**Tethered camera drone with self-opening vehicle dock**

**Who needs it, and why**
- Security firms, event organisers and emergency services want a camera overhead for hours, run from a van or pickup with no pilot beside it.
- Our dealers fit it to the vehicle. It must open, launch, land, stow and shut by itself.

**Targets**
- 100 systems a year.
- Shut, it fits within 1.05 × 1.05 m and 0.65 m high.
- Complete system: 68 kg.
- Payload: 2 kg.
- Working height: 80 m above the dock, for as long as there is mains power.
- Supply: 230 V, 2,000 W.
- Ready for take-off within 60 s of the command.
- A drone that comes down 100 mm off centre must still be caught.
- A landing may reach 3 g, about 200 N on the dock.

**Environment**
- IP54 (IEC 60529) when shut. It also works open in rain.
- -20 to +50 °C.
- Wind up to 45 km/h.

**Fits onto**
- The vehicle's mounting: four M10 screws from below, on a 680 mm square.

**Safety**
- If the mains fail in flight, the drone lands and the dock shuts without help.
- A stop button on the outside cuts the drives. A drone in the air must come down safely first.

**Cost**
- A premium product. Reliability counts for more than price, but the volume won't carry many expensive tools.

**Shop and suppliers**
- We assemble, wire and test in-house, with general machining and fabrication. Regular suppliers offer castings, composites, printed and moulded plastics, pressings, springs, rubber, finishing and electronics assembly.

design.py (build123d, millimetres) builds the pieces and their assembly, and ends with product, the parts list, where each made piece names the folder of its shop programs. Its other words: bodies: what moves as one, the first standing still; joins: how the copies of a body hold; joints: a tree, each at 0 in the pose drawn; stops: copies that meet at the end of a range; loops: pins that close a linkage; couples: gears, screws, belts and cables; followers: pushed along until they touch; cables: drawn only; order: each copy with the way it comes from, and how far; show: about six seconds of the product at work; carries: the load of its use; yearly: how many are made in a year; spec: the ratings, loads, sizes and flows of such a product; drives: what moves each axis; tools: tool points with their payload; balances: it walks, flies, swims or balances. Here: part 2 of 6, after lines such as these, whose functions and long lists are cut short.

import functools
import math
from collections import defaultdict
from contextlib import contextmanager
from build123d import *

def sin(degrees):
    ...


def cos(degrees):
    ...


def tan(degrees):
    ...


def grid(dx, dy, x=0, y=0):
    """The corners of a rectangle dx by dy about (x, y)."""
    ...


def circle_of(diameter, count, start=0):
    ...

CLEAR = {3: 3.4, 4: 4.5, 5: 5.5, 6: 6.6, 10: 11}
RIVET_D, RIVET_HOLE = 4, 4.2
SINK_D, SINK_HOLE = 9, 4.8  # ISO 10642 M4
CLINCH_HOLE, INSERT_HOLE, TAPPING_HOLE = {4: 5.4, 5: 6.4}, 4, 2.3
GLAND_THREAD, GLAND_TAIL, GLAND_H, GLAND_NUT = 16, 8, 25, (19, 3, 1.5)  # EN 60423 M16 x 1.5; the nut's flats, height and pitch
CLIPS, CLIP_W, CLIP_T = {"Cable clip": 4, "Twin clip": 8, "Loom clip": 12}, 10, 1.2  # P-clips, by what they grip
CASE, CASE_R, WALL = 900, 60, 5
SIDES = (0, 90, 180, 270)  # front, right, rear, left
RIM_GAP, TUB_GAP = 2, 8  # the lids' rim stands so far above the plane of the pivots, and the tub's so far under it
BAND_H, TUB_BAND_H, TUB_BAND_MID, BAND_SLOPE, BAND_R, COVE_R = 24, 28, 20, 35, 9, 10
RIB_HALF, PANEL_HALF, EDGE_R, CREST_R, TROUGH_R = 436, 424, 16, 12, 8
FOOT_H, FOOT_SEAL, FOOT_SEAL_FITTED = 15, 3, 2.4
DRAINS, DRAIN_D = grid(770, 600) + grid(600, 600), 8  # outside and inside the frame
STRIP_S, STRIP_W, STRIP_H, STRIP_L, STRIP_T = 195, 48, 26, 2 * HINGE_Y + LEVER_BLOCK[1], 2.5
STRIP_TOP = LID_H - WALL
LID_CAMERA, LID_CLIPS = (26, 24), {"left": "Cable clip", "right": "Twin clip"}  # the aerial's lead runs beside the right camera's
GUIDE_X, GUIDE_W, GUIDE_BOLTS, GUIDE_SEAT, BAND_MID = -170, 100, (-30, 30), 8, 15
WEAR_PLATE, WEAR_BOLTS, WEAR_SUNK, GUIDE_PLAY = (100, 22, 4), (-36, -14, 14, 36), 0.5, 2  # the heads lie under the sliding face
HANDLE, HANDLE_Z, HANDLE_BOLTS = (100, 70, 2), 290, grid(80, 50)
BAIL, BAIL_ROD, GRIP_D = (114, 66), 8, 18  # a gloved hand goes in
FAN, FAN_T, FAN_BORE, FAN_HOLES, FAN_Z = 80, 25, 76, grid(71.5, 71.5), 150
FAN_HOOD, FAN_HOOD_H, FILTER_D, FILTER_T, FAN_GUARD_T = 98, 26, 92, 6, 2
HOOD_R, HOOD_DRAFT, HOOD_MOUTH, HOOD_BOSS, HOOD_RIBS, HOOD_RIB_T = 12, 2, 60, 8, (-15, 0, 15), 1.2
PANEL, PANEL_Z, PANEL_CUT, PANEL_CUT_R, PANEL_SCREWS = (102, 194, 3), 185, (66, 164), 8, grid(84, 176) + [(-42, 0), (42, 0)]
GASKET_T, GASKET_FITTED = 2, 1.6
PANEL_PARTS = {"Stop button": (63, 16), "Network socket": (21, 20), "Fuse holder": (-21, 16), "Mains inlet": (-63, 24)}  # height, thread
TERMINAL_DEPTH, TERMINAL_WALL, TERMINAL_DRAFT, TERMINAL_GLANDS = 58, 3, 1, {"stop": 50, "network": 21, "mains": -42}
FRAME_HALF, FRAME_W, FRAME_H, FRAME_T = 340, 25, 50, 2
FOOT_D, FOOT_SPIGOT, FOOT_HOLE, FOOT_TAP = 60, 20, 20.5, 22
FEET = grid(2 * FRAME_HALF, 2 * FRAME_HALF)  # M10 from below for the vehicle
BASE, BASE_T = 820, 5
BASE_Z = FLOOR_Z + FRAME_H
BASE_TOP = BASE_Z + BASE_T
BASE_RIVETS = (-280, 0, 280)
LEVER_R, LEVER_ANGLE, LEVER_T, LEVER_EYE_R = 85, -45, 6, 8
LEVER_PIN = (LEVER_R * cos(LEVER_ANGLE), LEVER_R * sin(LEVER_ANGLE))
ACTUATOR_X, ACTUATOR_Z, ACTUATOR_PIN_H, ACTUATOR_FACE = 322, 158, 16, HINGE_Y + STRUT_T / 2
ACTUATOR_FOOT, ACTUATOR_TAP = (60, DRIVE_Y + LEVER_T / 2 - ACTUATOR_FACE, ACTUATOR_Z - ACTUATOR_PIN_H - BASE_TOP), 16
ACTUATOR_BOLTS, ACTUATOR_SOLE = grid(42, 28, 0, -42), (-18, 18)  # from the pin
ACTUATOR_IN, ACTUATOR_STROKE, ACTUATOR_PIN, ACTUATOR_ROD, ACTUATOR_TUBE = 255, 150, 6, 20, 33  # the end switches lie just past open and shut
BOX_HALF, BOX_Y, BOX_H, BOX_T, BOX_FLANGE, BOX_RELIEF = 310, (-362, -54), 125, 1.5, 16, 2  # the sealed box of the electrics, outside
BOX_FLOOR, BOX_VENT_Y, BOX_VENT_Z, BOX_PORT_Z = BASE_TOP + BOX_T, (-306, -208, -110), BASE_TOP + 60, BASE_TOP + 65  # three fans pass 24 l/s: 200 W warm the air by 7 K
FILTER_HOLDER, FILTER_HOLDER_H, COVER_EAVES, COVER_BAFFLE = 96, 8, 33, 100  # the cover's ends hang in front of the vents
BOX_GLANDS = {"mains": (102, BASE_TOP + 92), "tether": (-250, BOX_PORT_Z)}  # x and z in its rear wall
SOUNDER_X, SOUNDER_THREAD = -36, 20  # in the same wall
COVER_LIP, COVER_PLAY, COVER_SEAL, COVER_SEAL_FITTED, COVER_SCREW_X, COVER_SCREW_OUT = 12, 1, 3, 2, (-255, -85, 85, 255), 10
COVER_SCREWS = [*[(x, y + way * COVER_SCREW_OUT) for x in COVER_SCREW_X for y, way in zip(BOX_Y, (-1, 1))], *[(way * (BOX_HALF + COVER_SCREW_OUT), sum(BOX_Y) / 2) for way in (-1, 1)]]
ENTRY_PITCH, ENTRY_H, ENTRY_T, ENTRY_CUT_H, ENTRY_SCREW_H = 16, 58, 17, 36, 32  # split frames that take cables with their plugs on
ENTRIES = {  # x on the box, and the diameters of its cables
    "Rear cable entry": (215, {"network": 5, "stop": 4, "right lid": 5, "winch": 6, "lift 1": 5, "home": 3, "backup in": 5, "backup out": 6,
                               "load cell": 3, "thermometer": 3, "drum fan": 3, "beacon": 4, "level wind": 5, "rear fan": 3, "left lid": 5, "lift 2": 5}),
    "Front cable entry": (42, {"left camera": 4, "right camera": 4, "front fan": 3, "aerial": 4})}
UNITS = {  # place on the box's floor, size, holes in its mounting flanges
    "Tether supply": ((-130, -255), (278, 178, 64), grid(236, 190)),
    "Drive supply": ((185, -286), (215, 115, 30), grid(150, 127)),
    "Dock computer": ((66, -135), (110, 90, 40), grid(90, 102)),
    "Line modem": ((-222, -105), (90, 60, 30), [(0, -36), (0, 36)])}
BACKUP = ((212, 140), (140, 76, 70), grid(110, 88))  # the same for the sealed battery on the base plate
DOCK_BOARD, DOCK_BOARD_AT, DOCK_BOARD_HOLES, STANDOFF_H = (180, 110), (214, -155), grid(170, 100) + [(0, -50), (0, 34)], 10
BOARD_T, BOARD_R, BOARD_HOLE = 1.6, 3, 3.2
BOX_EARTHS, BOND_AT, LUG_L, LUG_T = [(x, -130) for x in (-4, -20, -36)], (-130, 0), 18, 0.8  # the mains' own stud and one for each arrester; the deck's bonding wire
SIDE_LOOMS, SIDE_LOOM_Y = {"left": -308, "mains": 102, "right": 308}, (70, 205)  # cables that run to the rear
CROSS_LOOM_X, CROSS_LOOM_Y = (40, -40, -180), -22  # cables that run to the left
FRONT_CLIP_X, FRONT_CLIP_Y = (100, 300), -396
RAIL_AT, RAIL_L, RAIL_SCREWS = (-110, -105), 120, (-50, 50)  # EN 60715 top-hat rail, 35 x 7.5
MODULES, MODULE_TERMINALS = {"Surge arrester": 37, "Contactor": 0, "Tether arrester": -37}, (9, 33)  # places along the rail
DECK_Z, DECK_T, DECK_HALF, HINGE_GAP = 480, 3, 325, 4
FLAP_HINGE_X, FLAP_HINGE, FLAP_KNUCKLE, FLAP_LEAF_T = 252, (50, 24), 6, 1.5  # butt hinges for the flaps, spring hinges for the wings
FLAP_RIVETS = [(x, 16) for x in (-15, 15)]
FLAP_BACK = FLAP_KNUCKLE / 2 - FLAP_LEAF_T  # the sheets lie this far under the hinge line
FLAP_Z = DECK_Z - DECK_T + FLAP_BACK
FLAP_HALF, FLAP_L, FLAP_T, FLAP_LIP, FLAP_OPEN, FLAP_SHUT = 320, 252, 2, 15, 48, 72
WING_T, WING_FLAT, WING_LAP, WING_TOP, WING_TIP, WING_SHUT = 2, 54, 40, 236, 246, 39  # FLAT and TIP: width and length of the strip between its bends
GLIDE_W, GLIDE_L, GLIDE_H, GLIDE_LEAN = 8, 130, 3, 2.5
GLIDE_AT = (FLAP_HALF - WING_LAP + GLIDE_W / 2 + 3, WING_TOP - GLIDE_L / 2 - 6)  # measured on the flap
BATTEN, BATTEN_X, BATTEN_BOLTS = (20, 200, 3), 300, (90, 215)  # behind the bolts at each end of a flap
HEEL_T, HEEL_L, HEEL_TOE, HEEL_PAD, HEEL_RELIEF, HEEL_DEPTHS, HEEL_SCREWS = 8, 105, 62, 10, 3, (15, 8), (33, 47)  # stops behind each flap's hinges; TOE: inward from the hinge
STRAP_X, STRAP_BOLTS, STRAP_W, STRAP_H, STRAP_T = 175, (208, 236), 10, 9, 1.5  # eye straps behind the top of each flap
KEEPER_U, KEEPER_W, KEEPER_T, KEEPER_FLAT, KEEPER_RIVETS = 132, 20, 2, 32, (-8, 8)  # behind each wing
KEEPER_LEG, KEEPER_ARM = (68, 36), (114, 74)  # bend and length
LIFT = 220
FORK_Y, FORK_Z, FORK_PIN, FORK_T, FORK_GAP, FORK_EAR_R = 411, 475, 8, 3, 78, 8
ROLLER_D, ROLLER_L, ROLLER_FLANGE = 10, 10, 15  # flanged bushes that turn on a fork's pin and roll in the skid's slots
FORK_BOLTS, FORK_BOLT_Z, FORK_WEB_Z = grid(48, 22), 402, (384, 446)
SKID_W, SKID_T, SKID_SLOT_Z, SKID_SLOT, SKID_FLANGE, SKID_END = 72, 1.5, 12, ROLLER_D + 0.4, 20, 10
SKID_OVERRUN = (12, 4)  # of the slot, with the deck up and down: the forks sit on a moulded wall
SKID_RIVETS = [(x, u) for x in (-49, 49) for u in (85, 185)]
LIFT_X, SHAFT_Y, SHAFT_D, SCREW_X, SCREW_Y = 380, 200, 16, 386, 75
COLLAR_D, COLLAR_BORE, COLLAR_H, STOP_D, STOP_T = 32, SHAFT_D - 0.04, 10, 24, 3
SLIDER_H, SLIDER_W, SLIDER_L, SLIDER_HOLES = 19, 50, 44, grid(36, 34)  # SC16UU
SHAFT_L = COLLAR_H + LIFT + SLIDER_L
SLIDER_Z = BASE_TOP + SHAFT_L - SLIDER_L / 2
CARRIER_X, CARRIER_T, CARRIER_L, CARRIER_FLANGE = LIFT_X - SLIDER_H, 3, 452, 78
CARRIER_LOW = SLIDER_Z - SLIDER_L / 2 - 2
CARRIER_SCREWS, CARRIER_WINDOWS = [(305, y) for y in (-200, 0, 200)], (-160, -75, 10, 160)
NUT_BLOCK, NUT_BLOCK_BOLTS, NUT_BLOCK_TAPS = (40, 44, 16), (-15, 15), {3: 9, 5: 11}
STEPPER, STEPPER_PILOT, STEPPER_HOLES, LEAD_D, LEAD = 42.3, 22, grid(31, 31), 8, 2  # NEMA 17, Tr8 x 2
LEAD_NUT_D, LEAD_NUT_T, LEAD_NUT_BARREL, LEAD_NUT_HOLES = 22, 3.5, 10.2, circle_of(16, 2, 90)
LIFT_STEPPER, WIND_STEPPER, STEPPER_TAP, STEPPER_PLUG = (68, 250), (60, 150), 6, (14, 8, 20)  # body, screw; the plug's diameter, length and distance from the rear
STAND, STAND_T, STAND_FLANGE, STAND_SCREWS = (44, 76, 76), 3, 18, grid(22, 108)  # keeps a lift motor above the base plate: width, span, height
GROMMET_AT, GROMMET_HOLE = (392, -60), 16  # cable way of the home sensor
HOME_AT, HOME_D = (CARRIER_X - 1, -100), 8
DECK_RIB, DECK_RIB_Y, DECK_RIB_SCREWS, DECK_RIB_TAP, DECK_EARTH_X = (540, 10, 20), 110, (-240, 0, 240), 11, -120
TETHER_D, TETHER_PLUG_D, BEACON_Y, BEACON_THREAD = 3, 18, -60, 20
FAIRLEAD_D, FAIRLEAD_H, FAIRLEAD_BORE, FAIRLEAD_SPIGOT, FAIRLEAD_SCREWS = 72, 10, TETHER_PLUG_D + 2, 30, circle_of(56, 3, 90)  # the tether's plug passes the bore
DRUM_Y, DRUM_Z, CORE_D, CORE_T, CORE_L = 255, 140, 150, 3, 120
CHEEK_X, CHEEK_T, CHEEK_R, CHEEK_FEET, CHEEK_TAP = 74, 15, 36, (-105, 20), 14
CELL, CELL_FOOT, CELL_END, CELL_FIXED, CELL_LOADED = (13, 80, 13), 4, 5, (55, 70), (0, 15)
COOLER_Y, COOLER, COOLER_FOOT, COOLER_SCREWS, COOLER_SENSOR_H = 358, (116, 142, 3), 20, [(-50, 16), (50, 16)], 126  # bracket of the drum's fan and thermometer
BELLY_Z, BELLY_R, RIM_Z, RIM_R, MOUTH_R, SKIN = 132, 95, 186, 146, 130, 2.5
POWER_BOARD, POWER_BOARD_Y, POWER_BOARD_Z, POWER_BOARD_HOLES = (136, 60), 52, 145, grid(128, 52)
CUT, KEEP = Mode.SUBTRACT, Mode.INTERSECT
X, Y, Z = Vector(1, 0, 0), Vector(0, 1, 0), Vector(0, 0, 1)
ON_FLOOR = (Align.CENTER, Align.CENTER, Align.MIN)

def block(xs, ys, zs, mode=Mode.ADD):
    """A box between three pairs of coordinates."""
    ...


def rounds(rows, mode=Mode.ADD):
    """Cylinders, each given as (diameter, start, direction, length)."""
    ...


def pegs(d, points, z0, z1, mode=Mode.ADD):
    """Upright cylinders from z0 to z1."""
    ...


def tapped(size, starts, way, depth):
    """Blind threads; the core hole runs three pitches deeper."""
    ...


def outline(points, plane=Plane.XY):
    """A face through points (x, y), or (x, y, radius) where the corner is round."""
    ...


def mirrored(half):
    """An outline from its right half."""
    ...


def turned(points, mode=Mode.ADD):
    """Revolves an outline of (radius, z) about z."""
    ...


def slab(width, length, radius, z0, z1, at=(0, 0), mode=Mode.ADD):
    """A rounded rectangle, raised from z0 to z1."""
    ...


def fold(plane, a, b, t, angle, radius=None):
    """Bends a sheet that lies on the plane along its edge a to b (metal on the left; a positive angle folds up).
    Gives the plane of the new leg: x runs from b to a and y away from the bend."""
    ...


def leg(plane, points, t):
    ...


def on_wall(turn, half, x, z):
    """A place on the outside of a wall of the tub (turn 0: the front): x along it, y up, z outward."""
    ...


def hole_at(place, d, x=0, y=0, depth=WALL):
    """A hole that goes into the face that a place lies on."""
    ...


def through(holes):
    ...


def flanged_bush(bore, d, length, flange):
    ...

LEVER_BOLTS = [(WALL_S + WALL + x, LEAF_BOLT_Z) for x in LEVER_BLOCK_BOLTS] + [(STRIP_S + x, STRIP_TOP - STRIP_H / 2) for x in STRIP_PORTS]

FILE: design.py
def make_lid_lever():
    """From the actuator's eye up to the lever block, and on under the lid's hollows to the end of its strip"""
    (px, pz), top = LEVER_PIN, STRIP_TOP - 3
    with BuildPart() as lever:
        with BuildSketch():
            add(outline([(px - LEVER_EYE_R, pz), (px + LEVER_EYE_R, pz), (84, 30, 22), (150, 30, 30), (STRIP_S + STRIP_W + 2, 50, 6), (STRIP_S + STRIP_W + 2, top, 6),
                         (STRIP_S - 3, top, 6), (162, 52, 12), (106, 52, 12), (90, 64, 8), (43, 64, 8)]))
            with Locations(LEVER_PIN):
                Circle(LEVER_EYE_R)
                Circle(ACTUATOR_PIN / 2, mode=CUT)
            with Locations(*LEVER_BOLTS):
                Circle(CLEAR[6] / 2, mode=CUT)
        extrude(amount=LEVER_T)
    return lever.part


def make_wear_plate():
    with BuildPart() as plate:
        slab(*WEAR_PLATE[:2], 5, 0, WEAR_PLATE[2])
        with Locations(*[(x, 0, WEAR_PLATE[2]) for x in WEAR_BOLTS]):
            CounterSinkHole(SINK_HOLE / 2, SINK_D / 2 + WEAR_SUNK, WEAR_PLATE[2], 90)
    return plate.part


def make_lid_guide():
    """Stands up from the tub's rim and leads the left lid's wear plate home."""
    half, thick, top, gap = GUIDE_W / 2, 15, TUB_BAND_MID + BAND_MID + 14, WEAR_PLATE[2] + GUIDE_PLAY
    with BuildPart() as guide:
        extrude(outline([(-half, -16, 8), (half, -16, 8), (half, top - 12, 10), (half - 24, top, 40), (24 - half, top, 40), (-half, top - 12, 10)]), thick)
        fillet(guide.edges().group_by(Axis.Z)[-1], 3)
        extrude(outline([(TUB_BAND_MID - TUB_GAP, 0), (TUB_BAND_MID - TUB_GAP, gap, 1.5), (top - 12, gap), (top + 1, gap + 5), (top + 1, 0)], Plane.YZ), half, both=True, mode=CUT)
        pegs(CLEAR[4], [(x, 0) for x in GUIDE_BOLTS], 0, thick, CUT)
        pegs(9, [(x, 0) for x in GUIDE_BOLTS], GUIDE_SEAT, thick, CUT)
    return guide.part


def make_handle():
    """Sprung chest handle with a rubber grip, folded down."""
    half, hinge, z = BAIL[0] / 2, 8, GRIP_D / 2 + 1
    low = hinge - BAIL[1]
    with BuildPart() as handle:
        slab(*HANDLE[:2], 6, 0, HANDLE[2])
        block((12 - half, half - 12), (0, 2 * hinge), (0, z + 7))
        fillet(handle.edges().filter_by(Axis.X).group_by(Axis.Z)[-1], 6)
        with BuildLine():
            FilletPolyline((-20, hinge, z), (-half, hinge, z), (-half, low, z), (half, low, z), (half, hinge, z), (20, hinge, z), radius=BAIL_ROD)
        with BuildSketch(Plane((-20, hinge, z), z_dir=-X)):
            Circle(BAIL_ROD / 2)
        sweep()
        rounds([(GRIP_D, (9 - half, low, z), X, 2 * half - 18)])
        pegs(CLEAR[5], HANDLE_BOLTS, 0, HANDLE[2], CUT)
    return handle.part


def make_handle_plate():
    """Spreads a handle's load on the inside of the wall"""
    with BuildPart() as plate:
        slab(*HANDLE[:2], 6, 0, HANDLE[2])
        pegs(CLINCH_HOLE[5], HANDLE_BOLTS, 0, HANDLE[2], CUT)
    return plate.part


def make_drain_valve():
    """Rubber duckbill, pushed into the floor from inside."""
    r, low = DRAIN_D / 2 + 0.2, -WALL - 8
    with BuildPart() as valve:
        turned([(0.3, low), (1.2, low), (r, -WALL - 1), (r, 0), (r + 2, 0), (r + 2, 1), (r - 1.5, 1), (r - 1.5, -WALL - 1)])
    return valve.part


def hood_body(inset):
    """The fan hood's outside as a solid, or the room in it."""
    with BuildPart() as body:
        with BuildSketch():
            RectangleRounded(FAN_HOOD - 2 * inset, FAN_HOOD - 2 * inset, HOOD_R - inset)
        extrude(amount=FAN_HOOD_H - inset, taper=HOOD_DRAFT)
        fillet(body.edges().group_by(Axis.Z)[-1], 4 - inset)
    return body.part


def make_fan_hood():
    """Rain hood that is open downward; its ribs hold the filter on the wall and bar the mouth."""
    roof = FAN_HOOD_H - SKIN
    with BuildPart() as hood:
        add(hood_body(0))
        add(hood_body(SKIN), mode=CUT)
        with BuildSketch():
            with Locations((0, -FAN_HOOD / 2)):
                RectangleRounded(HOOD_MOUTH, 20, 2)
        extrude(amount=roof, taper=3, mode=CUT)
        with BuildSketch(Plane.XY.offset(FILTER_T)):
            with Locations(*[(x, 0) for x in HOOD_RIBS]):
                SlotOverall(FILTER_D - 12, HOOD_RIB_T, rotation=90)
        extrude(amount=roof - FILTER_T, taper=-0.5)
        with Locations(*FAN_HOLES):
            Cone(HOOD_BOSS / 2, HOOD_BOSS / 2 + roof * tan(1), roof, align=ON_FLOOR)
            Cone(CLEAR[4] / 2 + FAN_HOOD_H * tan(0.6), CLEAR[4] / 2, FAN_HOOD_H, align=ON_FLOOR, mode=CUT)
    return hood.part


def filter_pad(d, thick):
    with BuildPart() as pad:
        pegs(d, [(0, 0)], 0, thick)
    return pad.part


def filter_holder(side, height, pad_d, pad_t, screw, holes):
    """Holds a filter pad on the wall behind a slotted grille"""
    with BuildPart() as holder:
        slab(side, side, 6, 0, height)
        pegs(pad_d + 0.4, [(0, 0)], 0, pad_t, CUT)
        with BuildSketch():
            Circle(pad_d / 2 - 3)
            with GridLocations(0, 9, 1, 9):
                Rectangle(pad_d, 1.6, mode=CUT)
        extrude(amount=height, mode=CUT)
        pegs(CLEAR[screw], holes, 0, height, CUT)
    return holder.part


def make_fan_filter():
    return filter_pad(FILTER_D, FILTER_T)


def make_filter_holder():
    return filter_holder(FILTER_HOLDER, FILTER_HOLDER_H, FILTER_D, FILTER_T, 4, FAN_HOLES)


def fan_frame(side, thick, holes=()):
    """Its struts lie on z = 0."""
    with BuildPart() as frame:
        slab(side, side, 4, 0, thick)
        pegs(side - (FAN - FAN_BORE), [(0, 0)], 0, thick, CUT)
        pegs(side / 2 - 5, [(0, 0)], 0, 3)
        with PolarLocations(0, 2, 0, 180):
            Box(side - 2, 4, 3, align=ON_FLOOR)
        if holes:
            pegs(4.3, holes, 0, thick, CUT)
        pegs(3, [(0, 0)], 0, 12)
    return frame.part


def fan_rotor(side, thick):
    blade = side / 4 + 1
    with BuildPart() as rotor:
        pegs(side / 2 - 5, [(0, 0)], 3.2, thick - 1)
        with Locations((0, 0, thick / 2 + 1)):
            with PolarLocations(side / 2 - 3.5 - blade / 2, 7):
                Box(blade, blade, 1.2, rotation=(42, 0, 0))
        pegs(3.06, [(0, 0)], 0, 12.2, CUT)
    return rotor.part


def make_fan_guard():
    with BuildPart() as guard:
        for d in range(FAN_BORE, 0, -14):
            pegs(d, [(0, 0)], 0, FAN_GUARD_T)
            pegs(d - 2 * FAN_GUARD_T, [(0, 0)], 0, FAN_GUARD_T, CUT)
        with PolarLocations(0, 2, 45, 180):
            Box(2 * math.hypot(*FAN_HOLES[0]), FAN_GUARD_T, FAN_GUARD_T, align=ON_FLOOR)
        pegs(8, FAN_HOLES, 0, FAN_GUARD_T)
        pegs(CLEAR[4], FAN_HOLES, 0, FAN_GUARD_T, CUT)
    return guard.part


def make_rear_panel():
    """An insulating plate, so that it needs no earth."""
    with BuildPart() as panel:
        slab(*PANEL[:2], 8, 0, PANEL[2])
        pegs(CLEAR[4], PANEL_SCREWS, 0, PANEL[2], CUT)
        rounds([(d + 0.3, (0, y, 0), Z, PANEL[2]) for y, d in PANEL_PARTS.values()], CUT)
    return panel.part


def make_panel_gasket():
    with BuildPart() as gasket:
        slab(*PANEL[:2], 8, 0, GASKET_T)
        slab(*PANEL_CUT, PANEL_CUT_R, 0, GASKET_T, mode=CUT)
        pegs(CLEAR[4], PANEL_SCREWS, 0, GASKET_T, CUT)
    return gasket.part


def terminal_body():
    """The terminal box's outside as a solid."""
    with BuildPart() as body:
        with BuildSketch():
            RectangleRounded(*[side + 2 * TERMINAL_WALL for side in PANEL_CUT], PANEL_CUT_R + TERMINAL_WALL)
        extrude(amount=-TERMINAL_DEPTH, taper=TERMINAL_DRAFT)
        fillet(body.edges().group_by(Axis.Z)[0], 1.5 * TERMINAL_WALL)
        with BuildSketch():
            RectangleRounded(*PANEL[:2], 8)
        extrude(amount=-TERMINAL_WALL, taper=TERMINAL_DRAFT)
        fillet(body.faces().filter_by(Plane.XY).sort_by(Axis.Z)[1].inner_wires()[0].edges(), TERMINAL_WALL / 3)
    return body.part


def make_terminal_box():
    """Flame-retardant housing round the backs of the rear panel's parts, with the mains in a room of its own; its flange lies on z = 0"""
    (width, length), t, partition = PANEL_CUT, TERMINAL_WALL, 2
    with BuildPart() as room:
        with BuildSketch():
            RectangleRounded(width, length, PANEL_CUT_R)
            Rectangle(width, partition, mode=CUT)
        extrude(amount=t - TERMINAL_DEPTH, taper=TERMINAL_DRAFT)
        fillet(room.edges().filter_by_position(Axis.Z, -TERMINAL_DEPTH, -1), t / 2)
    with BuildPart() as box:
        add(terminal_body())
        add(room.part, mode=CUT)
        pegs(CLEAR[4], PANEL_SCREWS, -t, 0, CUT)
        pegs(GLAND_THREAD + 0.4, [(0, y) for y in TERMINAL_GLANDS.values()], -TERMINAL_DEPTH, t - TERMINAL_DEPTH, CUT)
    return box.part


def make_gland():
    flats, hexagon, r, bore = GLAND_NUT[0], 3.5, GLAND_THREAD / 2, 4.5
    with BuildPart() as gland:
        with BuildSketch():
            RegularPolygon(flats / 2, 6, major_radius=False)
        extrude(amount=hexagon)
        turned([(bore, -GLAND_TAIL), (r, -GLAND_TAIL), (r, hexagon), (7.6, hexagon), (7.6, 5.5), (10.6, 5.5), (10.6, GLAND_H, 5), (bore, GLAND_H)])
        pegs(2 * bore, [(0, 0)], -GLAND_TAIL, GLAND_H, CUT)
    return gland.part


def panel_part(thread, tail, head):
    """A round unit with a threaded tail that goes through a panel; head is its outline (radius, z) in front."""
    with BuildPart() as unit:
        turned([(0, -tail), (thread / 2 - 0.6, -tail), (thread / 2, 0.6 - tail), (thread / 2, 0), *head])
    return unit.part


def make_stop_button():
    return panel_part(16, 30, [(10, 0), (10, 6), (7, 6), (7, 12), (15, 12), (15, 21, 5), (0, 22)])


def make_mains_inlet():
    return panel_part(24, 22, [(17, 0), (17, 3), (13, 3), (13, 16), (11, 16), (11, 4), (0, 4)])


def make_fuse_holder():
    return panel_part(16, 34, [(10.5, 0), (10.5, 3), (9, 3), (9, 14, 2), (0, 14)])


def make_network_socket():
    return panel_part(20, 22, [(14, 0), (14, 3), (11.5, 3), (11.5, 13), (9, 13), (9, 4), (0, 4)])


# ---------------------------------------------------------------- deck and funnel
def flap_place(turn, angle=FLAP_OPEN):
    """A flap's frame: x along its hinge, y up its slope, z inward from its back."""
    return Rot(0, 0, turn + 180) * Pos(0, DECK_HALF, FLAP_Z) * Rot(angle, 0, 0) * Pos(0, 0, -FLAP_BACK)


def pin_on_flap(angle, drop):
    """Where a fork's pin lies on its flap: up the slope and behind the back."""
    out, up = FORK_Y - DECK_HALF, FORK_Z - FLAP_Z + drop
    return Vector(out * cos(angle) + up * sin(angle), out * sin(angle) - up * cos(angle) - FLAP_BACK)


PIN_LOW, PIN_HIGH = pin_on_flap(FLAP_OPEN, 0), pin_on_flap(FLAP_SHUT, LIFT)
SLOT_L = (PIN_HIGH - PIN_LOW).length
SKID_LEAN = math.degrees(math.asin((PIN_LOW.Y - PIN_HIGH.Y) / SLOT_L))
SKID_PLACE = Pos(0, PIN_LOW.X, -PIN_LOW.Y) * Rot(SKID_LEAN, 0, 0) * Pos(0, 0, -SKID_SLOT_Z)  # on its flap
HINGE_RIVETS = [(x + dx, y) for x in (-FLAP_HINGE_X, FLAP_HINGE_X) for dx, y in FLAP_RIVETS]
DECK_RIVETS = [(x * cos(a) - (DECK_HALF - y) * sin(a), x * sin(a) + (DECK_HALF - y) * cos(a)) for a in SIDES for x, y in HINGE_RIVETS]
MITRE = math.degrees(math.atan(tan(FLAP_OPEN) * cos(45)))  # the slope of the funnel's corners
WING_BEND = math.degrees(math.acos(cos(FLAP_OPEN) ** 2)) / 2
WING_Z = DECK_Z + FLAP_KNUCKLE / 2
WING_INSET = (FLAP_T + GLIDE_H - FLAP_BACK) / cos(WING_BEND) + WING_FLAT / 2 * tan(WING_BEND) + FLAP_BACK  # of its hinge, from the flaps' corner
WING_R = DECK_HALF / cos(45) - WING_INSET / sin(MITRE) + (WING_Z - FLAP_Z) / tan(MITRE)


def wing_place(turn):
    """The frame of the wing at a flap's +x end, laid out like a flap's."""
    return Rot(0, 0, turn + 135) * Pos(0, WING_R, WING_Z) * Rot(MITRE, 0, 0) * Pos(0, 0, -FLAP_BACK)


WING_SEATS = [Rot(0, 0, turn - 45) * Pos(0, -WING_R, WING_Z) for turn in SIDES]
WING_RIVETS = [tuple((seat * Pos(x, y)).position)[:2] for seat in WING_SEATS for x, y in FLAP_RIVETS]
ON_FLAP = wing_place(0).inverse() * flap_place(0) * Pos(0, 0, FLAP_T + GLIDE_H)  # a wing's underside, measured as on the flap below it
GLIDE_PLACES = [wing_place(0).inverse() * flap_place(turn) * Pos(way * GLIDE_AT[0], GLIDE_AT[1], FLAP_T + GLIDE_H) * Rot(0, 0, way * GLIDE_LEAN) for turn, way in ((0, 1), (-90, -1))]
FLAP_BOLTS = {name: [(way * x, u) for way in (1, -1) for u in bolts] for name, x, bolts in (("Batten", BATTEN_X, BATTEN_BOLTS), ("Eye strap", STRAP_X, STRAP_BOLTS))}
FLAP_HEEL_SCREWS = [(x, u) for x in (-FLAP_HINGE_X, FLAP_HINGE_X) for u in HEEL_SCREWS]
DECK_SINKS = [(way * x, y) for way in (1, -1) for x, y in CARRIER_SCREWS] + [(x, way * DECK_RIB_Y) for way in (1, -1) for x in DECK_RIB_SCREWS]


def make_deck():
    with BuildPart() as deck:
        slab(2 * (DECK_HALF - HINGE_GAP), 2 * (DECK_HALF - HINGE_GAP), 4, -DECK_T, 0)
        rounds([(d, (x, y, 0), -Z, DECK_T) for d, points in ((RIVET_HOLE, DECK_RIVETS + WING_RIVETS), (CLEAR[4], FAIRLEAD_SCREWS), (FAIRLEAD_SPIGOT + 0.4, [(0, 0)]),
                                                             (BEACON_THREAD + 0.4, [(0, BEACON_Y)])) for x, y in points], CUT)
        with Locations(*DECK_SINKS):
            CounterSinkHole(SINK_HOLE / 2, SINK_D / 2, DECK_T, 90)
    return deck.part


def make_deck_rib():
    length, width, height = DECK_RIB
    with BuildPart() as rib:
        block((-length / 2, length / 2), (-width / 2, width / 2), (-height, 0))
        tapped(4, [(x, 0, 0) for x in DECK_RIB_SCREWS], -Z, DECK_RIB_TAP)
        tapped(4, [(DECK_EARTH_X, 0, -height)], Z, DECK_RIB_TAP)
    return rib.part


def make_flap():
    edge = FLAP_L - 2 * FLAP_T
    with BuildPart() as flap:
        leg(Plane.XY, [(-FLAP_HALF, HINGE_GAP, 3), (FLAP_HALF, HINGE_GAP, 3), (FLAP_HALF, edge), (-FLAP_HALF, edge)], FLAP_T)
        lip = fold(Plane.XY, (FLAP_HALF, edge), (-FLAP_HALF, edge), FLAP_T, -90)
        leg(lip, [(0, 0), (2 * FLAP_HALF, 0), (2 * FLAP_HALF, FLAP_LIP - 2 * FLAP_T, 5), (0, FLAP_LIP - 2 * FLAP_T, 5)], FLAP_T)
        pegs(RIVET_HOLE, HINGE_RIVETS + SKID_RIVETS, 0, FLAP_T, CUT)
        pegs(CLEAR[4], sum(FLAP_BOLTS.values(), FLAP_HEEL_SCREWS), 0, FLAP_T, CUT)
    return flap.part


def under_deck(inward, below):
    """A point under the deck's underside, inward from the hinge, as (y, z) of an open flap."""
    return -inward * cos(FLAP_OPEN) - (FLAP_BACK + below) * sin(FLAP_OPEN), FLAP_BACK + inward * sin(FLAP_OPEN) - (FLAP_BACK + below) * cos(FLAP_OPEN)


def behind_hinge(depth):
    """The corner that lies equally deep behind an open flap and under the deck."""
    return -(FLAP_BACK + depth) * tan(FLAP_OPEN / 2), -depth


HEEL_OUTLINE = [(HEEL_L, 0, 1), (FLAP_HINGE[1] + 1 + HEEL_RELIEF, 0), (FLAP_HINGE[1] + 1, -HEEL_RELIEF), (*behind_hinge(HEEL_RELIEF), 4),
                under_deck(HEEL_TOE - HEEL_PAD - HEEL_RELIEF, HEEL_RELIEF), under_deck(HEEL_TOE - HEEL_PAD, 0), (*under_deck(HEEL_TOE, 0), 1), (*under_deck(HEEL_TOE, HEEL_DEPTHS[1]), 3),
                (*behind_hinge(HEEL_DEPTHS[0] + HEEL_RELIEF), 20), (HEEL_SCREWS[1], -HEEL_DEPTHS[0], 30), (HEEL_L, -HEEL_DEPTHS[1], 3)]


def make_flap_heel():
    """Reaches round a hinge, and its toe bears under the deck when the flap is open, so that a landing loads neither the fork's pin nor the plastic wall"""
    with BuildPart() as heel:
        extrude(outline(HEEL_OUTLINE), HEEL_T, dir=Z)
        rounds([(4, (u, 0, HEEL_T / 2), -Y, HEEL_DEPTHS[0] + HEEL_RELIEF) for u in HEEL_SCREWS], CUT)
    return heel.part


def make_wing():
    """Fills a corner of the funnel. It lies on two flaps, which lift it as they shut and slide under its glides."""
    t, half = WING_T, WING_FLAT / 2 - 2 * WING_T * tan(WING_BEND / 2)
    with BuildPart() as wing:
        block((-half, half), (HINGE_GAP, WING_TIP), (0, t))
        side = fold(Plane.XY, (-half, WING_TIP), (-half, HINGE_GAP), t, WING_BEND)
        edge = [(*tuple(side.to_local_coords((ON_FLAP * Pos(x, WING_TOP)).position))[:2], r) for x, r in ((FLAP_HALF + 66, 100), (FLAP_HALF - WING_LAP, 5))]
        leg(side, [(0, 0), (WING_TIP - HINGE_GAP, 0), *edge, (0, 10, 4)], t)
        split(bisect_by=Plane.YZ, keep=Keep.BOTTOM)
        mirror(about=Plane.YZ)
        pegs(RIVET_HOLE, FLAP_RIVETS + [(x, KEEPER_U) for x in KEEPER_RIVETS], 0, t, CUT)
    return wing.part


def make_wing_keeper():
    """Its arms reach behind both flaps at every angle, so that wind lifts a wing by no more than a few degrees"""
    t, half, r = KEEPER_T, KEEPER_W / 2, KEEPER_FLAT / 2
    with BuildPart() as keeper:
        block((-r, r), (-half, half), (0, t))
        for way in (1, -1):
            down = fold(Plane.XY, (way * r, -way * half), (way * r, way * half), t, -KEEPER_LEG[0])
            leg(down, [(0, 0), (KEEPER_W, 0), (KEEPER_W, KEEPER_LEG[1]), (0, KEEPER_LEG[1])], t)
            arm = fold(down, (KEEPER_W, KEEPER_LEG[1]), (0, KEEPER_LEG[1]), t, KEEPER_ARM[0])
            leg(arm, [(0, 0), (KEEPER_W, 0), (KEEPER_W, KEEPER_ARM[1], 6), (0, KEEPER_ARM[1], 6)], t)
        pegs(RIVET_HOLE, [(x, 0) for x in KEEPER_RIVETS], 0, t, CUT)
    return keeper.part


def make_glide():
    with BuildPart() as glide:
        extrude(outline(mirrored([(GLIDE_W / 2, -GLIDE_H, 1), (GLIDE_W / 2, 0)]), Plane.XZ), GLIDE_L / 2, both=True)
    return glide.part


def make_batten():
    """Stiffens a flap's side edge under the wing; y runs up the flap from its hinge."""
    width, length, thick = BATTEN
    with BuildPart() as batten:
        slab(width, length, 5, 0, thick, (0, WING_TOP - length / 2))
        pegs(CLEAR[4], [(0, u) for u in BATTEN_BOLTS], 0, thick, CUT)
    return batten.part


def make_eye_strap():
    span, t = STRAP_BOLTS[1] - STRAP_BOLTS[0], STRAP_T
    half = [(STRAP_H - t - 1, 0), (span / 2 + 5, 0), (span / 2 + 5, t), (STRAP_H - 1, t), (STRAP_H - 1, STRAP_H, 6)]
    inside = [(STRAP_H - t - 1, STRAP_H - t, 6 - t)]
    with BuildPart() as strap:
        extrude(outline(mirrored(inside + half), Plane.YZ), STRAP_W / 2, both=True)
        pegs(CLEAR[4], [(0, way * span / 2) for way in (1, -1)], 0, t, CUT)
    return strap.part


def make_skid():
    """A tapered hat section: its slotted cheeks run over the rollers on the fork's pin, its flanges lie on the flap."""
    t, half, slot = SKID_T, SKID_W / 2 - 2 * SKID_T, (-SKID_OVERRUN[0], SLOT_L + SKID_OVERRUN[1])
    start, end = slot[0] - SKID_END, slot[1] + SKID_END
    slope, normal = Vector(cos(SKID_LEAN), -sin(SKID_LEAN)), Vector(sin(SKID_LEAN), cos(SKID_LEAN))
    foot = Vector(0, SKID_SLOT_Z - 2 * t) + normal * (PIN_LOW.Y - 2 * t)  # where the flange's bend starts, over the slot's low end
    low, high = foot + slope * 4, foot + slope * (PIN_HIGH.X - PIN_LOW.X + SKID_OVERRUN[1] + SKID_END - 3)
    span = (high - low).length
    with BuildPart() as skid:
        block((-half, half), (start, end), (0, t))
        cheek = fold(Plane.XY, (-half, end), (-half, start), t, 90)
        on_cheek = lambda p: (p.X - start, p.Y)
        leg(cheek, [(0, 0), (end - start, 0), (end - start, 6), on_cheek(high - normal * 3), on_cheek(high), on_cheek(low), on_cheek(low - normal * 6), (0, 20)], t)
        flange = fold(cheek, on_cheek(high), on_cheek(low), t, -90)
        leg(flange, [(0, 0), (span, 0), (span, SKID_FLANGE, 4), (0, SKID_FLANGE, 4)], t)
        with BuildSketch(Plane.YZ):
            SlotCenterPoint((sum(slot) / 2, SKID_SLOT_Z), (slot[1], SKID_SLOT_Z), SKID_SLOT)
        extrude(amount=-SKID_W, mode=CUT)
        split(bisect_by=Plane.YZ, keep=Keep.BOTTOM)
        mirror(about=Plane.YZ)
        through([hole_at(SKID_PLACE.inverse(), RIVET_HOLE, x, u, t) for x, u in SKID_RIVETS])
    return skid.part


FORK_OUT = RIB_HALF - WALL - FORK_Y


def make_pin_fork():
    """A channel on the inside of the tub's wall: y is height, from the middle of its bolts."""
    t, half, r = FORK_T, FORK_GAP / 2 - FORK_T, FORK_EAR_R
    low, high, pin = FORK_WEB_Z[0] - FORK_BOLT_Z, FORK_WEB_Z[1] - FORK_BOLT_Z, FORK_Z - FORK_BOLT_Z
    with BuildPart() as fork:
        block((-half, half), (low, high), (0, t))
        ear = fold(Plane.XY, (-half, high), (-half, low), t, 90)
        reach, top = FORK_OUT - 2 * t, pin - low + r
        leg(ear, [(0, 0), (high - low + 4, 0, 2), (high - low + 22, reach - r, 10), (top, reach - r, r - 0.5), (top, reach + r + 1, r - 0.5), (30, reach + r + 1, 20), (0, 10, 4)], t)
        split(bisect_by=Plane.YZ, keep=Keep.BOTTOM)
        mirror(about=Plane.YZ)
        rounds([(FORK_PIN + 0.2, (-FORK_GAP, pin, FORK_OUT), X, 2 * FORK_GAP)], CUT)
        pegs(CLINCH_HOLE[5], FORK_BOLTS, 0, t, CUT)
    return fork.part


def make_skid_roller():
    return flanged_bush(FORK_PIN, ROLLER_D, ROLLER_L, ROLLER_FLANGE)


def flap_leaf(knuckles):
    """A leaf of a stainless butt hinge: the pin lies along x and the leaf toward +y."""
    length, width = FLAP_HINGE
    step, r = length / 5, FLAP_KNUCKLE / 2
    with BuildPart() as leaf:
        block((-length / 2, length / 2), (r + 0.3, width), (-r, FLAP_LEAF_T - r))
        for k in knuckles:
            block((k * step - step / 2 + 0.1, k * step + step / 2 - 0.1), (0, r + 1), (-r, FLAP_LEAF_T - r))
        rounds([(2 * r, (k * step - step / 2 + 0.1, 0, 0), X, step - 0.2) for k in knuckles])
        rounds([(3 if 0 in knuckles else 3.1, (-length / 2 + 0.1, 0, 0), X, length - 0.2)], Mode.ADD if 0 in knuckles else CUT)
        pegs(RIVET_HOLE, FLAP_RIVETS, -r, 0, CUT)
    return leaf.part


def make_deck_leaf():
    return flap_leaf((-2, 0, 2))


def make_flap_leaf():
    return flap_leaf((-1, 1))


def fairlead_profile():
    """Outside (from the spigot's end up) and bore (from the top down), as (radius, z, corner radius)."""
    r, low = FAIRLEAD_BORE / 2, -DECK_T - 5
    return ([(FAIRLEAD_SPIGOT / 2 - 0.5, low), (FAIRLEAD_SPIGOT / 2, low + 0.5), (FAIRLEAD_SPIGOT / 2, 0), (FAIRLEAD_D / 2, 0), (FAIRLEAD_D / 2, FAIRLEAD_H, 3)],
            [(r, FAIRLEAD_H, 9), (r, low, 3)])


def make_fairlead():
    outside, bore = fairlead_profile()
    with BuildPart() as fairlead:
        turned(outside + bore)
        pegs(CLEAR[4], FAIRLEAD_SCREWS, 0, FAIRLEAD_H, CUT)
    return fairlead.part


def make_beacon():
    return panel_part(BEACON_THREAD, 20, [(20, 0), (20, 14, 4), (14, 14), (14, 13), (0, 13)])


# ---------------------------------------------------------------- lift
LIFT_MOTOR_Z = BASE_TOP + STAND[2] - STAND_T
NUT_BLOCK_Z, NUT_BLOCK_BACK = LIFT_MOTOR_Z + LIFT + 15, CARRIER_X - SCREW_X
NUT_BLOCK_OUTLINE = [(x, y, *r) for y, x, *r in mirrored([(NUT_BLOCK[1] / 2, NUT_BLOCK_BACK), (NUT_BLOCK[1] / 2, NUT_BLOCK[0] + NUT_BLOCK_BACK, 10)])]
CARRIER_BOLTS = [(y + dy, SLIDER_Z + dz) for y in (-SHAFT_Y, SHAFT_Y) for dy, dz in SLIDER_HOLES] + [(SCREW_Y + dy, NUT_BLOCK_Z + NUT_BLOCK[2] / 2) for dy in NUT_BLOCK_BOLTS]


def make_carrier():
    """An angle under the deck's right edge, in the product's frame; the left one is the same, turned round."""
    t, top, half = CARRIER_T, DECK_Z - DECK_T, CARRIER_L / 2
    web = Plane((CARRIER_X, 0, 0), -Y, -X)
    with BuildPart() as carrier:
        leg(web, [(-half, CARRIER_LOW, 6), (half, CARRIER_LOW, 6), (half, top - 2 * t), (-half, top - 2 * t)], t)
        flange = fold(web, (half, top - 2 * t), (-half, top - 2 * t), t, 90)
        leg(flange, [(0, 0), (2 * half, 0), (2 * half, CARRIER_FLANGE - 2 * t, 6), (0, CARRIER_FLANGE - 2 * t, 6)], t)
        with BuildSketch(web):
            with Locations(*[(-y, top - 70) for y in CARRIER_WINDOWS]):
                RectangleRounded(65, 70, 15)
        extrude(amount=t, mode=CUT)
        rounds([(CLEAR[5], (CARRIER_X, y, z), -X, t) for y, z in CARRIER_BOLTS], CUT)
        pegs(CLINCH_HOLE[4], CARRIER_SCREWS, top - t, top, CUT)
    return carrier.part


def make_nut_block():
    """About the lead screw's axis; its -x face lies on the carrier."""
    height = NUT_BLOCK[2]
    with BuildPart() as nut_block:
        extrude(outline(NUT_BLOCK_OUTLINE), height)
        pegs(LEAD_NUT_BARREL + 0.3, [(0, 0)], 0, height, CUT)
        tapped(3, [(x, y, 0) for x, y in LEAD_NUT_HOLES], Z, NUT_BLOCK_TAPS[3])
        tapped(5, [(NUT_BLOCK_BACK, y, height / 2) for y in NUT_BLOCK_BOLTS], X, NUT_BLOCK_TAPS[5])
    return nut_block.part


def make_slider():
    """Housed linear ball bush: its seat lies on z = 0 and the shaft runs along y."""
    half = [(SLIDER_W / 2, 0), (SLIDER_W / 2, 32.5), (12.6, 32.5), (9, 38.5)]
    with BuildPart() as slider:
        extrude(outline(mirrored(half), Plane.XZ), SLIDER_L / 2, both=True)
        rounds([(SHAFT_D + 0.04, (0, -SLIDER_L, SLIDER_H), Y, 2 * SLIDER_L)], CUT)
        pegs(4.3, SLIDER_HOLES, 0, 40, CUT)
        pegs(5, SLIDER_HOLES, 0, 12, CUT)
    return slider.part


def make_guide_shaft():
    with BuildPart() as shaft:
        pegs(SHAFT_D, [(0, 0)], 0, SHAFT_L)
        chamfer(shaft.edges().filter_by(GeomType.CIRCLE), 0.8)
        tapped(6, [(0, 0, 0)], Z, 15)
        tapped(6, [(0, 0, SHAFT_L)], -Z, 15)
    return shaft.part


def ring_profile(outer, bore, length, edge=0.5):
    """A chamfered ring as (radius, z): its outside from below, and its bore from above."""
    r, b = outer / 2, bore / 2
    return [(r - edge, 0), (r, edge), (r, length - edge), (r - edge, length)], [(b + edge, length), (b, length - edge), (b, edge), (b + edge, 0)]


def ring(outer, bore, length, edge=0.5):
    outside, inside = ring_profile(outer, bore, length, edge)
    with BuildPart() as piece:
        turned(outside + inside)
    return piece.part


def make_shaft_collar():
    return ring(COLLAR_D, COLLAR_BORE, COLLAR_H)  # pressed on: it squares the shaft on the plate and stops the lift


def make_stop_washer():
    with BuildPart() as washer:
        pegs(STOP_D, [(0, 0)], 0, STOP_T)
        pegs(CLEAR[6], [(0, 0)], 0, STOP_T, CUT)
    return washer.part

def stepper(length):
    """Sealed, with its encoder and driver at the rear."""
    plug, out, back = STEPPER_PLUG
    with BuildPart() as motor:
        block((-STEPPER / 2, STEPPER / 2), (-STEPPER / 2, STEPPER / 2), (-length, 0))
        chamfer(motor.edges().filter_by(Axis.Z), 4.5)
        pegs(STEPPER_PILOT, [(0, 0)], 0, 2)
        pegs(LEAD_D + 0.1, [(0, 0)], -7, 2, CUT)
        pegs(3, STEPPER_HOLES, -STEPPER_TAP, 0, CUT)
        rounds([(plug, (0, -STEPPER / 2, back - length), -Y, out)])  # keyed M12 socket
    return motor.part


LIFT_PLUG_H = STAND[2] - STAND_T - LIFT_STEPPER[0] + STEPPER_PLUG[2]


def make_motor_stand():
    """A hat section about the lead screw's axis, with a way for the plug in each leg."""
    (width, span, height), t = STAND, STAND_T
    top, half = Plane.XY.offset(height - t), span / 2 - t
    with BuildPart() as stand:
        block((-width / 2, width / 2), (-half, half), (height - t, height))
        for way in (1, -1):
            side = fold(top, (way * width / 2, way * half), (-way * width / 2, way * half), t, -90)
            leg(side, [(0, 0), (width, 0), (width, height - 4 * t), (0, height - 4 * t)], t)
            flange = fold(side, (width, height - 4 * t), (0, height - 4 * t), t, 90)
            leg(flange, [(0, 0), (width, 0), (width, STAND_FLANGE, 4), (0, STAND_FLANGE, 4)], t)
        rounds([(STEPPER_PLUG[0] + 6, (0, -span, LIFT_PLUG_H), Y, 2 * span)], CUT)
        rounds([(d, (x, y, 0), Z, height) for d, points in ((STEPPER_PILOT + 0.3, [(0, 0)]), (CLEAR[3], STEPPER_HOLES), (CLEAR[4], STAND_SCREWS)) for x, y in points], CUT)
    return stand.part


def lead_screw(length):
    with BuildPart() as spindle:
        pegs(LEAD_D, [(0, 0)], -6.9, length)
        chamfer(spindle.edges().group_by(Axis.Z)[-1], 0.8)
    return spindle.part


def make_lead_nut():
    """The flange's bearing face lies on z = 0."""
    with BuildPart() as nut:
        pegs(LEAD_NUT_BARREL, [(0, 0)], -5, 10)
        pegs(LEAD_NUT_D, [(0, 0)], -LEAD_NUT_T, 0)
        pegs(3.5, circle_of(16, 4), -LEAD_NUT_T, 0, CUT)
        pegs(LEAD_D + 0.1, [(0, 0)], -5, 10, CUT)
    return nut.part


def make_home_sensor():
    with BuildPart() as sensor:
        pegs(HOME_D, [(0, 0)], -30, CARRIER_LOW - LIFT - BASE_TOP - 1.5)
    return sensor.part


# ---------------------------------------------------------------- chassis, lid drives and electrics
def foot_profile():
    top, r, seat = BASE_Z - FOOT_H, FOOT_SPIGOT / 2, -FOOT_SEAL_FITTED
    return [(FOOT_D / 2 - 2, -FOOT_H), (FOOT_D / 2, 2 - FOOT_H), (FOOT_D / 2, seat - 0.5), (FOOT_D / 2 - 0.5, seat), (r, seat), (r, top - 1), (r - 1, top)]


def make_foot():
    """Its spigot passes the tub's floor and the frame as a crush sleeve."""
    with BuildPart() as foot:
        turned([(0, -FOOT_H), *foot_profile(), (0, BASE_Z - FOOT_H)])
        tapped(10, [(0, 0, -FOOT_H)], Z, FOOT_TAP)
        tapped(10, [(0, 0, BASE_Z - FOOT_H)], -Z, FOOT_TAP)
    return foot.part


def washer(bore, outside, thick):
    with BuildPart() as disc:
        pegs(outside, [(0, 0)], 0, thick)
        pegs(bore, [(0, 0)], 0, thick, CUT)
    return disc.part


def make_foot_seal():
    return washer(FOOT_HOLE, FOOT_D - 2, FOOT_SEAL)


RAIL_HALF, CROSS_HALF = FRAME_HALF + FOOT_D / 2, FRAME_HALF - FRAME_W / 2


def frame_tube(half, holes):
    with BuildPart() as tube:
        with BuildSketch(Plane.YZ):
            RectangleRounded(FRAME_W, FRAME_H, FRAME_T + 1)
            RectangleRounded(FRAME_W - 2 * FRAME_T, FRAME_H - 2 * FRAME_T, 1, mode=CUT)
        extrude(amount=half, both=True)
        rounds([(d, (x, 0, FRAME_H / 2), -Z, depth) for d, x, depth in holes], CUT)
    return tube.part


RAIL_HOLES = [(FOOT_HOLE, x, FRAME_H) for x in (-FRAME_HALF, FRAME_HALF)]
CROSS_HOLES = [(RIVET_HOLE, x, FRAME_T) for x in BASE_RIVETS] + [(5, x, FRAME_H) for x in (-140, 140)]  # rivets, vents


def make_frame_rail():
    return frame_tube(RAIL_HALF, RAIL_HOLES)


def make_frame_cross():
    return frame_tube(CROSS_HALF, CROSS_HOLES)


def moved(points, at):
    return [(x + at[0], y + at[1]) for x, y in points]


LEAD_AT = [(SCREW_X, SCREW_Y), (-SCREW_X, -SCREW_Y)]
SHAFT_AT = grid(2 * LIFT_X, 2 * SHAFT_Y)
CHEEK_AT = [(way * (CHEEK_X + CHEEK_T / 2), DRUM_Y + y) for way in (1, -1) for y in CHEEK_FEET]
SOLE_AT = [(way * ACTUATOR_X + x, ACTUATOR_FACE + ACTUATOR_FOOT[1] / 2) for way in (1, -1) for x in ACTUATOR_SOLE]
BASE_WINDOWS = [(0, 247, 2 * CHEEK_X - 6, 174), (-212, 170, 164, 280), (212, 56, 164, 52), (212, 140, 164, 60), (212, 254, 164, 112),
                (-132, -250, 200, 140), (185, -278, 120, 84), (214, -160, 140, 60)]
BASE_HOLES = {
    CLEAR[10]: FEET, RIVET_HOLE: [(x, y) for x in (-FRAME_HALF, FRAME_HALF) for y in BASE_RIVETS], CLEAR[5]: [(0, y) for y in CELL_FIXED],
    CLEAR[6]: SHAFT_AT + CHEEK_AT + SOLE_AT, GROMMET_HOLE: [GROMMET_AT]}
CLIP_SCREW_X = {name: d / 2 + 8 for name, d in CLIPS.items()}
BASE_CLIPS = {  # place of the cable, and the way to the screw
    "Loom clip": [(x, y, 0 if x > 0 else 180) for x in SIDE_LOOMS.values() for y in SIDE_LOOM_Y] + [(x, CROSS_LOOM_Y, 270) for x in CROSS_LOOM_X],
    **{LID_CLIPS[side]: [(way * x, FRONT_CLIP_Y, 90) for x in FRONT_CLIP_X] for side, way in (("left", -1), ("right", 1))}}
CLIP_SCREWS = [(x + CLIP_SCREW_X[name] * cos(way), y + CLIP_SCREW_X[name] * sin(way)) for name, rows in BASE_CLIPS.items() for x, y, way in rows]
UNIT_SCREWS = [p for at, _, holes in UNITS.values() for p in moved(holes, at)]
BACKUP_SCREWS = moved(BACKUP[2], BACKUP[0])
BOX_SCREWS = {3: moved(DOCK_BOARD_HOLES, DOCK_BOARD_AT), 4: UNIT_SCREWS + BOX_EARTHS + moved([(x, 0) for x in RAIL_SCREWS], RAIL_AT)}  # through its floor, with thread sealant
BASE_TAPS = {3: BOX_SCREWS[3], HOME_D: [HOME_AT],
             4: BOX_SCREWS[4] + CLIP_SCREWS + [BOND_AT] + BACKUP_SCREWS + moved(COOLER_SCREWS, (0, COOLER_Y)) + [p for at in LEAD_AT for p in moved(STAND_SCREWS, at)]}


def p_clip(name):
    """The cable runs along y, and the screw lies toward +x."""
    d, screw, axis = CLIPS[name], CLIP_SCREW_X[name], (0, -CLIP_W / 2, CLIPS[name] / 2 + CLIP_T)
    with BuildPart() as clip:
        rounds([(d + 2 * CLIP_T - 0.1, axis, Y, CLIP_W)])
        block((0, screw + 5), (-CLIP_W / 2, CLIP_W / 2), (0, 2 * CLIP_T))
        rounds([(d, axis, Y, CLIP_W), (4.4, (screw, 0, 0), Z, 2 * CLIP_T)], CUT)
    return clip.part


def make_grommet():
    r, low = GROMMET_HOLE / 2 + 0.2, -BASE_T - 2
    with BuildPart() as grommet:
        turned([(r - 2, low), (r - 1, low), (r, low + 1.5), (r, 0), (r + 2, 0), (r + 2, 1.5, 1), (r - 2, 1.5, 1)])
    return grommet.part


def make_base_plate():
    with BuildPart() as plate:
        with BuildSketch():
            RectangleRounded(BASE, BASE, 25)
            for x, y, width, length in BASE_WINDOWS:
                with Locations((x, y)):
                    RectangleRounded(width, length, 12, mode=CUT)
            for d, points in [*BASE_HOLES.items(), *BASE_TAPS.items()]:
                with Locations(*points):
                    Circle(d / 2, mode=CUT)
        extrude(amount=BASE_T)
    return plate.part


INLETS, OUTLETS = [[on_wall(turn, BOX_HALF, y * sin(turn), BOX_VENT_Z) for y in BOX_VENT_Y] for turn in (270, 90)]  # in at the left, out at the right
GLAND_PLACES = {name: on_wall(180, BOX_Y[1], -x, z) for name, (x, z) in BOX_GLANDS.items()}
SOUNDER_PLACE = on_wall(180, BOX_Y[1], -SOUNDER_X, BOX_PORT_Z)
ENTRY_PLACES = {name: on_wall(turn, half, ENTRIES[name][0] * cos(turn), BOX_PORT_Z) for name, turn, half in zip(ENTRIES, (180, 0), (BOX_Y[1], -BOX_Y[0]))}


def entry_layout(name):
    """The length of a cable entry's cut-out, its screws, and where each cable goes through."""
    ways = ENTRIES[name][1]
    length = ENTRY_PITCH * math.ceil(len(ways) / 2)
    return length, grid(length + 18, ENTRY_SCREW_H), {way: ((k // 2 + 0.5) * ENTRY_PITCH - length / 2, (0.5 - k % 2) * ENTRY_CUT_H / 2) for k, way in enumerate(ways)}


def cable_entry(name):
    length, holes, ways = entry_layout(name)
    with BuildPart() as frame:
        slab(length + 35, ENTRY_H, 5, 0, ENTRY_T)
        pegs(CLEAR[4], holes, 0, ENTRY_T, CUT)
        rounds([(ENTRIES[name][1][way], (*at, 0), Z, ENTRY_T) for way, at in ways.items()], CUT)
    return frame.part


def box_outline(out, at_ends=None):
    """The corners of the box's plan, so far outside its walls, anticlockwise."""
    x, front, rear = BOX_HALF + (at_ends or out), BOX_Y[0] - out, BOX_Y[1] + out
    return [Vector(-x, front), Vector(x, front), Vector(x, rear), Vector(-x, rear)]


def fold_sides(plane, corners, angle, heights):
    """Folds four sides from a flat with a relief at each corner, and gives each one's plane and ends."""
    sides = []
    leg(plane, [tuple(at)[:2] for at in corners], BOX_T)
    for a, b, height in zip(corners, corners[1:] + corners[:1], heights):
        short, over = (b - a).normalized() * BOX_RELIEF, BOX_RELIEF + BOX_T - 0.2
        side, start, end = fold(plane, a + short, b - short, BOX_T, angle), -over, (b - a).length - 2 * BOX_RELIEF + over
        leg(side, [(start, 0), (end, 0), (end, height), (start, height)], BOX_T)
        sides.append((side, start, end))
    return sides


def make_electrics_box():
    """A tray with a flange for the cover's seal, in the product's frame. Its corners, and the cover's, are welded shut after bending"""
    t, high, mitre = BOX_T, BOX_H - 4 * BOX_T, 2 * BOX_T - 0.1
    with BuildPart() as box:
        for side, start, end in fold_sides(Plane.XY.offset(BASE_TOP), box_outline(-2 * t), 90, [high] * 4):
            flange, length = fold(side, (end, high), (start, high), t, -90), end - start
            leg(flange, [(-mitre, 0), (length + mitre, 0), (length + mitre + BOX_FLANGE, BOX_FLANGE, 0.8), (-mitre - BOX_FLANGE, BOX_FLANGE, 0.8)], t)
        for name, place in ENTRY_PLACES.items():
            length, holes, _ = entry_layout(name)
            with BuildSketch(Plane(place)):
                RectangleRounded(length, ENTRY_CUT_H, 2)
            extrude(amount=-t, mode=CUT)
            through([hole_at(place, CLINCH_HOLE[4], *at, t) for at in holes])
        through([*[hole_at(place, GLAND_THREAD + 0.4, depth=t) for place in GLAND_PLACES.values()], *[hole_at(place, FAN_BORE, depth=t) for place in INLETS + OUTLETS],
                 *[hole_at(place, CLEAR[4], *at, t) for place in INLETS + OUTLETS for at in FAN_HOLES], hole_at(SOUNDER_PLACE, SOUNDER_THREAD + 0.4, depth=t),
                 *[(CLEAR[size], Vector(x, y, BASE_TOP), Z, t) for size, points in BOX_SCREWS.items() for x, y in points],
                 *[(CLINCH_HOLE[4], Vector(x, y, BASE_TOP + BOX_H), -Z, t) for x, y in COVER_SCREWS]])
    return box.part


def make_cover_seal():
    with BuildPart() as seal:
        for out, mode in ((BOX_T + BOX_FLANGE - 1, Mode.ADD), (BOX_T + 1, CUT)):
            extrude(outline([(at.X, at.Y, 2) for at in box_outline(out)]), COVER_SEAL, mode=mode)
        pegs(CLEAR[4], COVER_SCREWS, 0, COVER_SEAL, CUT)
    return seal.part


def make_rain_cover():
    """Its lips hang over the box's flange, so that the funnel's water drips off outside the seal; its long ends keep the splash from the vents."""
    with BuildPart() as cover:
        fold_sides(Plane.XY, box_outline(BOX_FLANGE + COVER_PLAY, COVER_EAVES), -90, [COVER_LIP, COVER_BAFFLE] * 2)
        pegs(CLEAR[4], COVER_SCREWS, 0, BOX_T, CUT)
    return cover.part


def make_sounder():
    return panel_part(SOUNDER_THREAD, 20, [(14, 0), (14, 12, 3), (3, 12), (3, 8), (0, 8)])


def make_top_hat_rail():
    half = [(13.5, 0), (13.5, 6.5), (17.5, 6.5), (17.5, 7.5), (12.5, 7.5), (12.5, 1)]
    with BuildPart() as rail:
        extrude(outline(mirrored(half), Plane.YZ), RAIL_L / 2, both=True)
        pegs(CLEAR[4], [(x, 0) for x in RAIL_SCREWS], 0, 1, CUT)
    return rail.part


def make_earth_lug():
    with BuildPart() as lug:
        pegs(8, [(0, 0)], 0, LUG_T)
        block((0, 10), (-2, 2), (0, LUG_T))
        rounds([(4.4, (8, 0, 2.3), X, LUG_L - 8)])
        pegs(4.3, [(0, 0)], 0, LUG_T, CUT)
    return lug.part


def make_rail_module(earthed=False):
    """Two units of modular gear, DIN 43880; its latch hooks under the rail's edge."""
    half = [(17.5, 7.5), (17.5, 6.5), (16.9, 6.5), (18, 3), (42, 3), (42, 50), (22.5, 50), (22.5, 70)]
    x, y = MODULE_TERMINALS
    with BuildPart() as module:
        extrude(outline(mirrored(half), Plane.YZ), 18, both=True)
        pegs(6, grid(2 * x, 2 * y) + [(0, -y)] * earthed, 44, 50, CUT)  # terminal screws
    return module.part


def circuit_board(size, holes):
    with BuildPart() as board:
        slab(*size, BOARD_R, 0, BOARD_T)
        pegs(BOARD_HOLE, holes, 0, BOARD_T, CUT)
    return board.part


def make_dock_board():
    return circuit_board(DOCK_BOARD, DOCK_BOARD_HOLES)


def make_power_board():
    return circuit_board(POWER_BOARD, POWER_BOARD_HOLES)
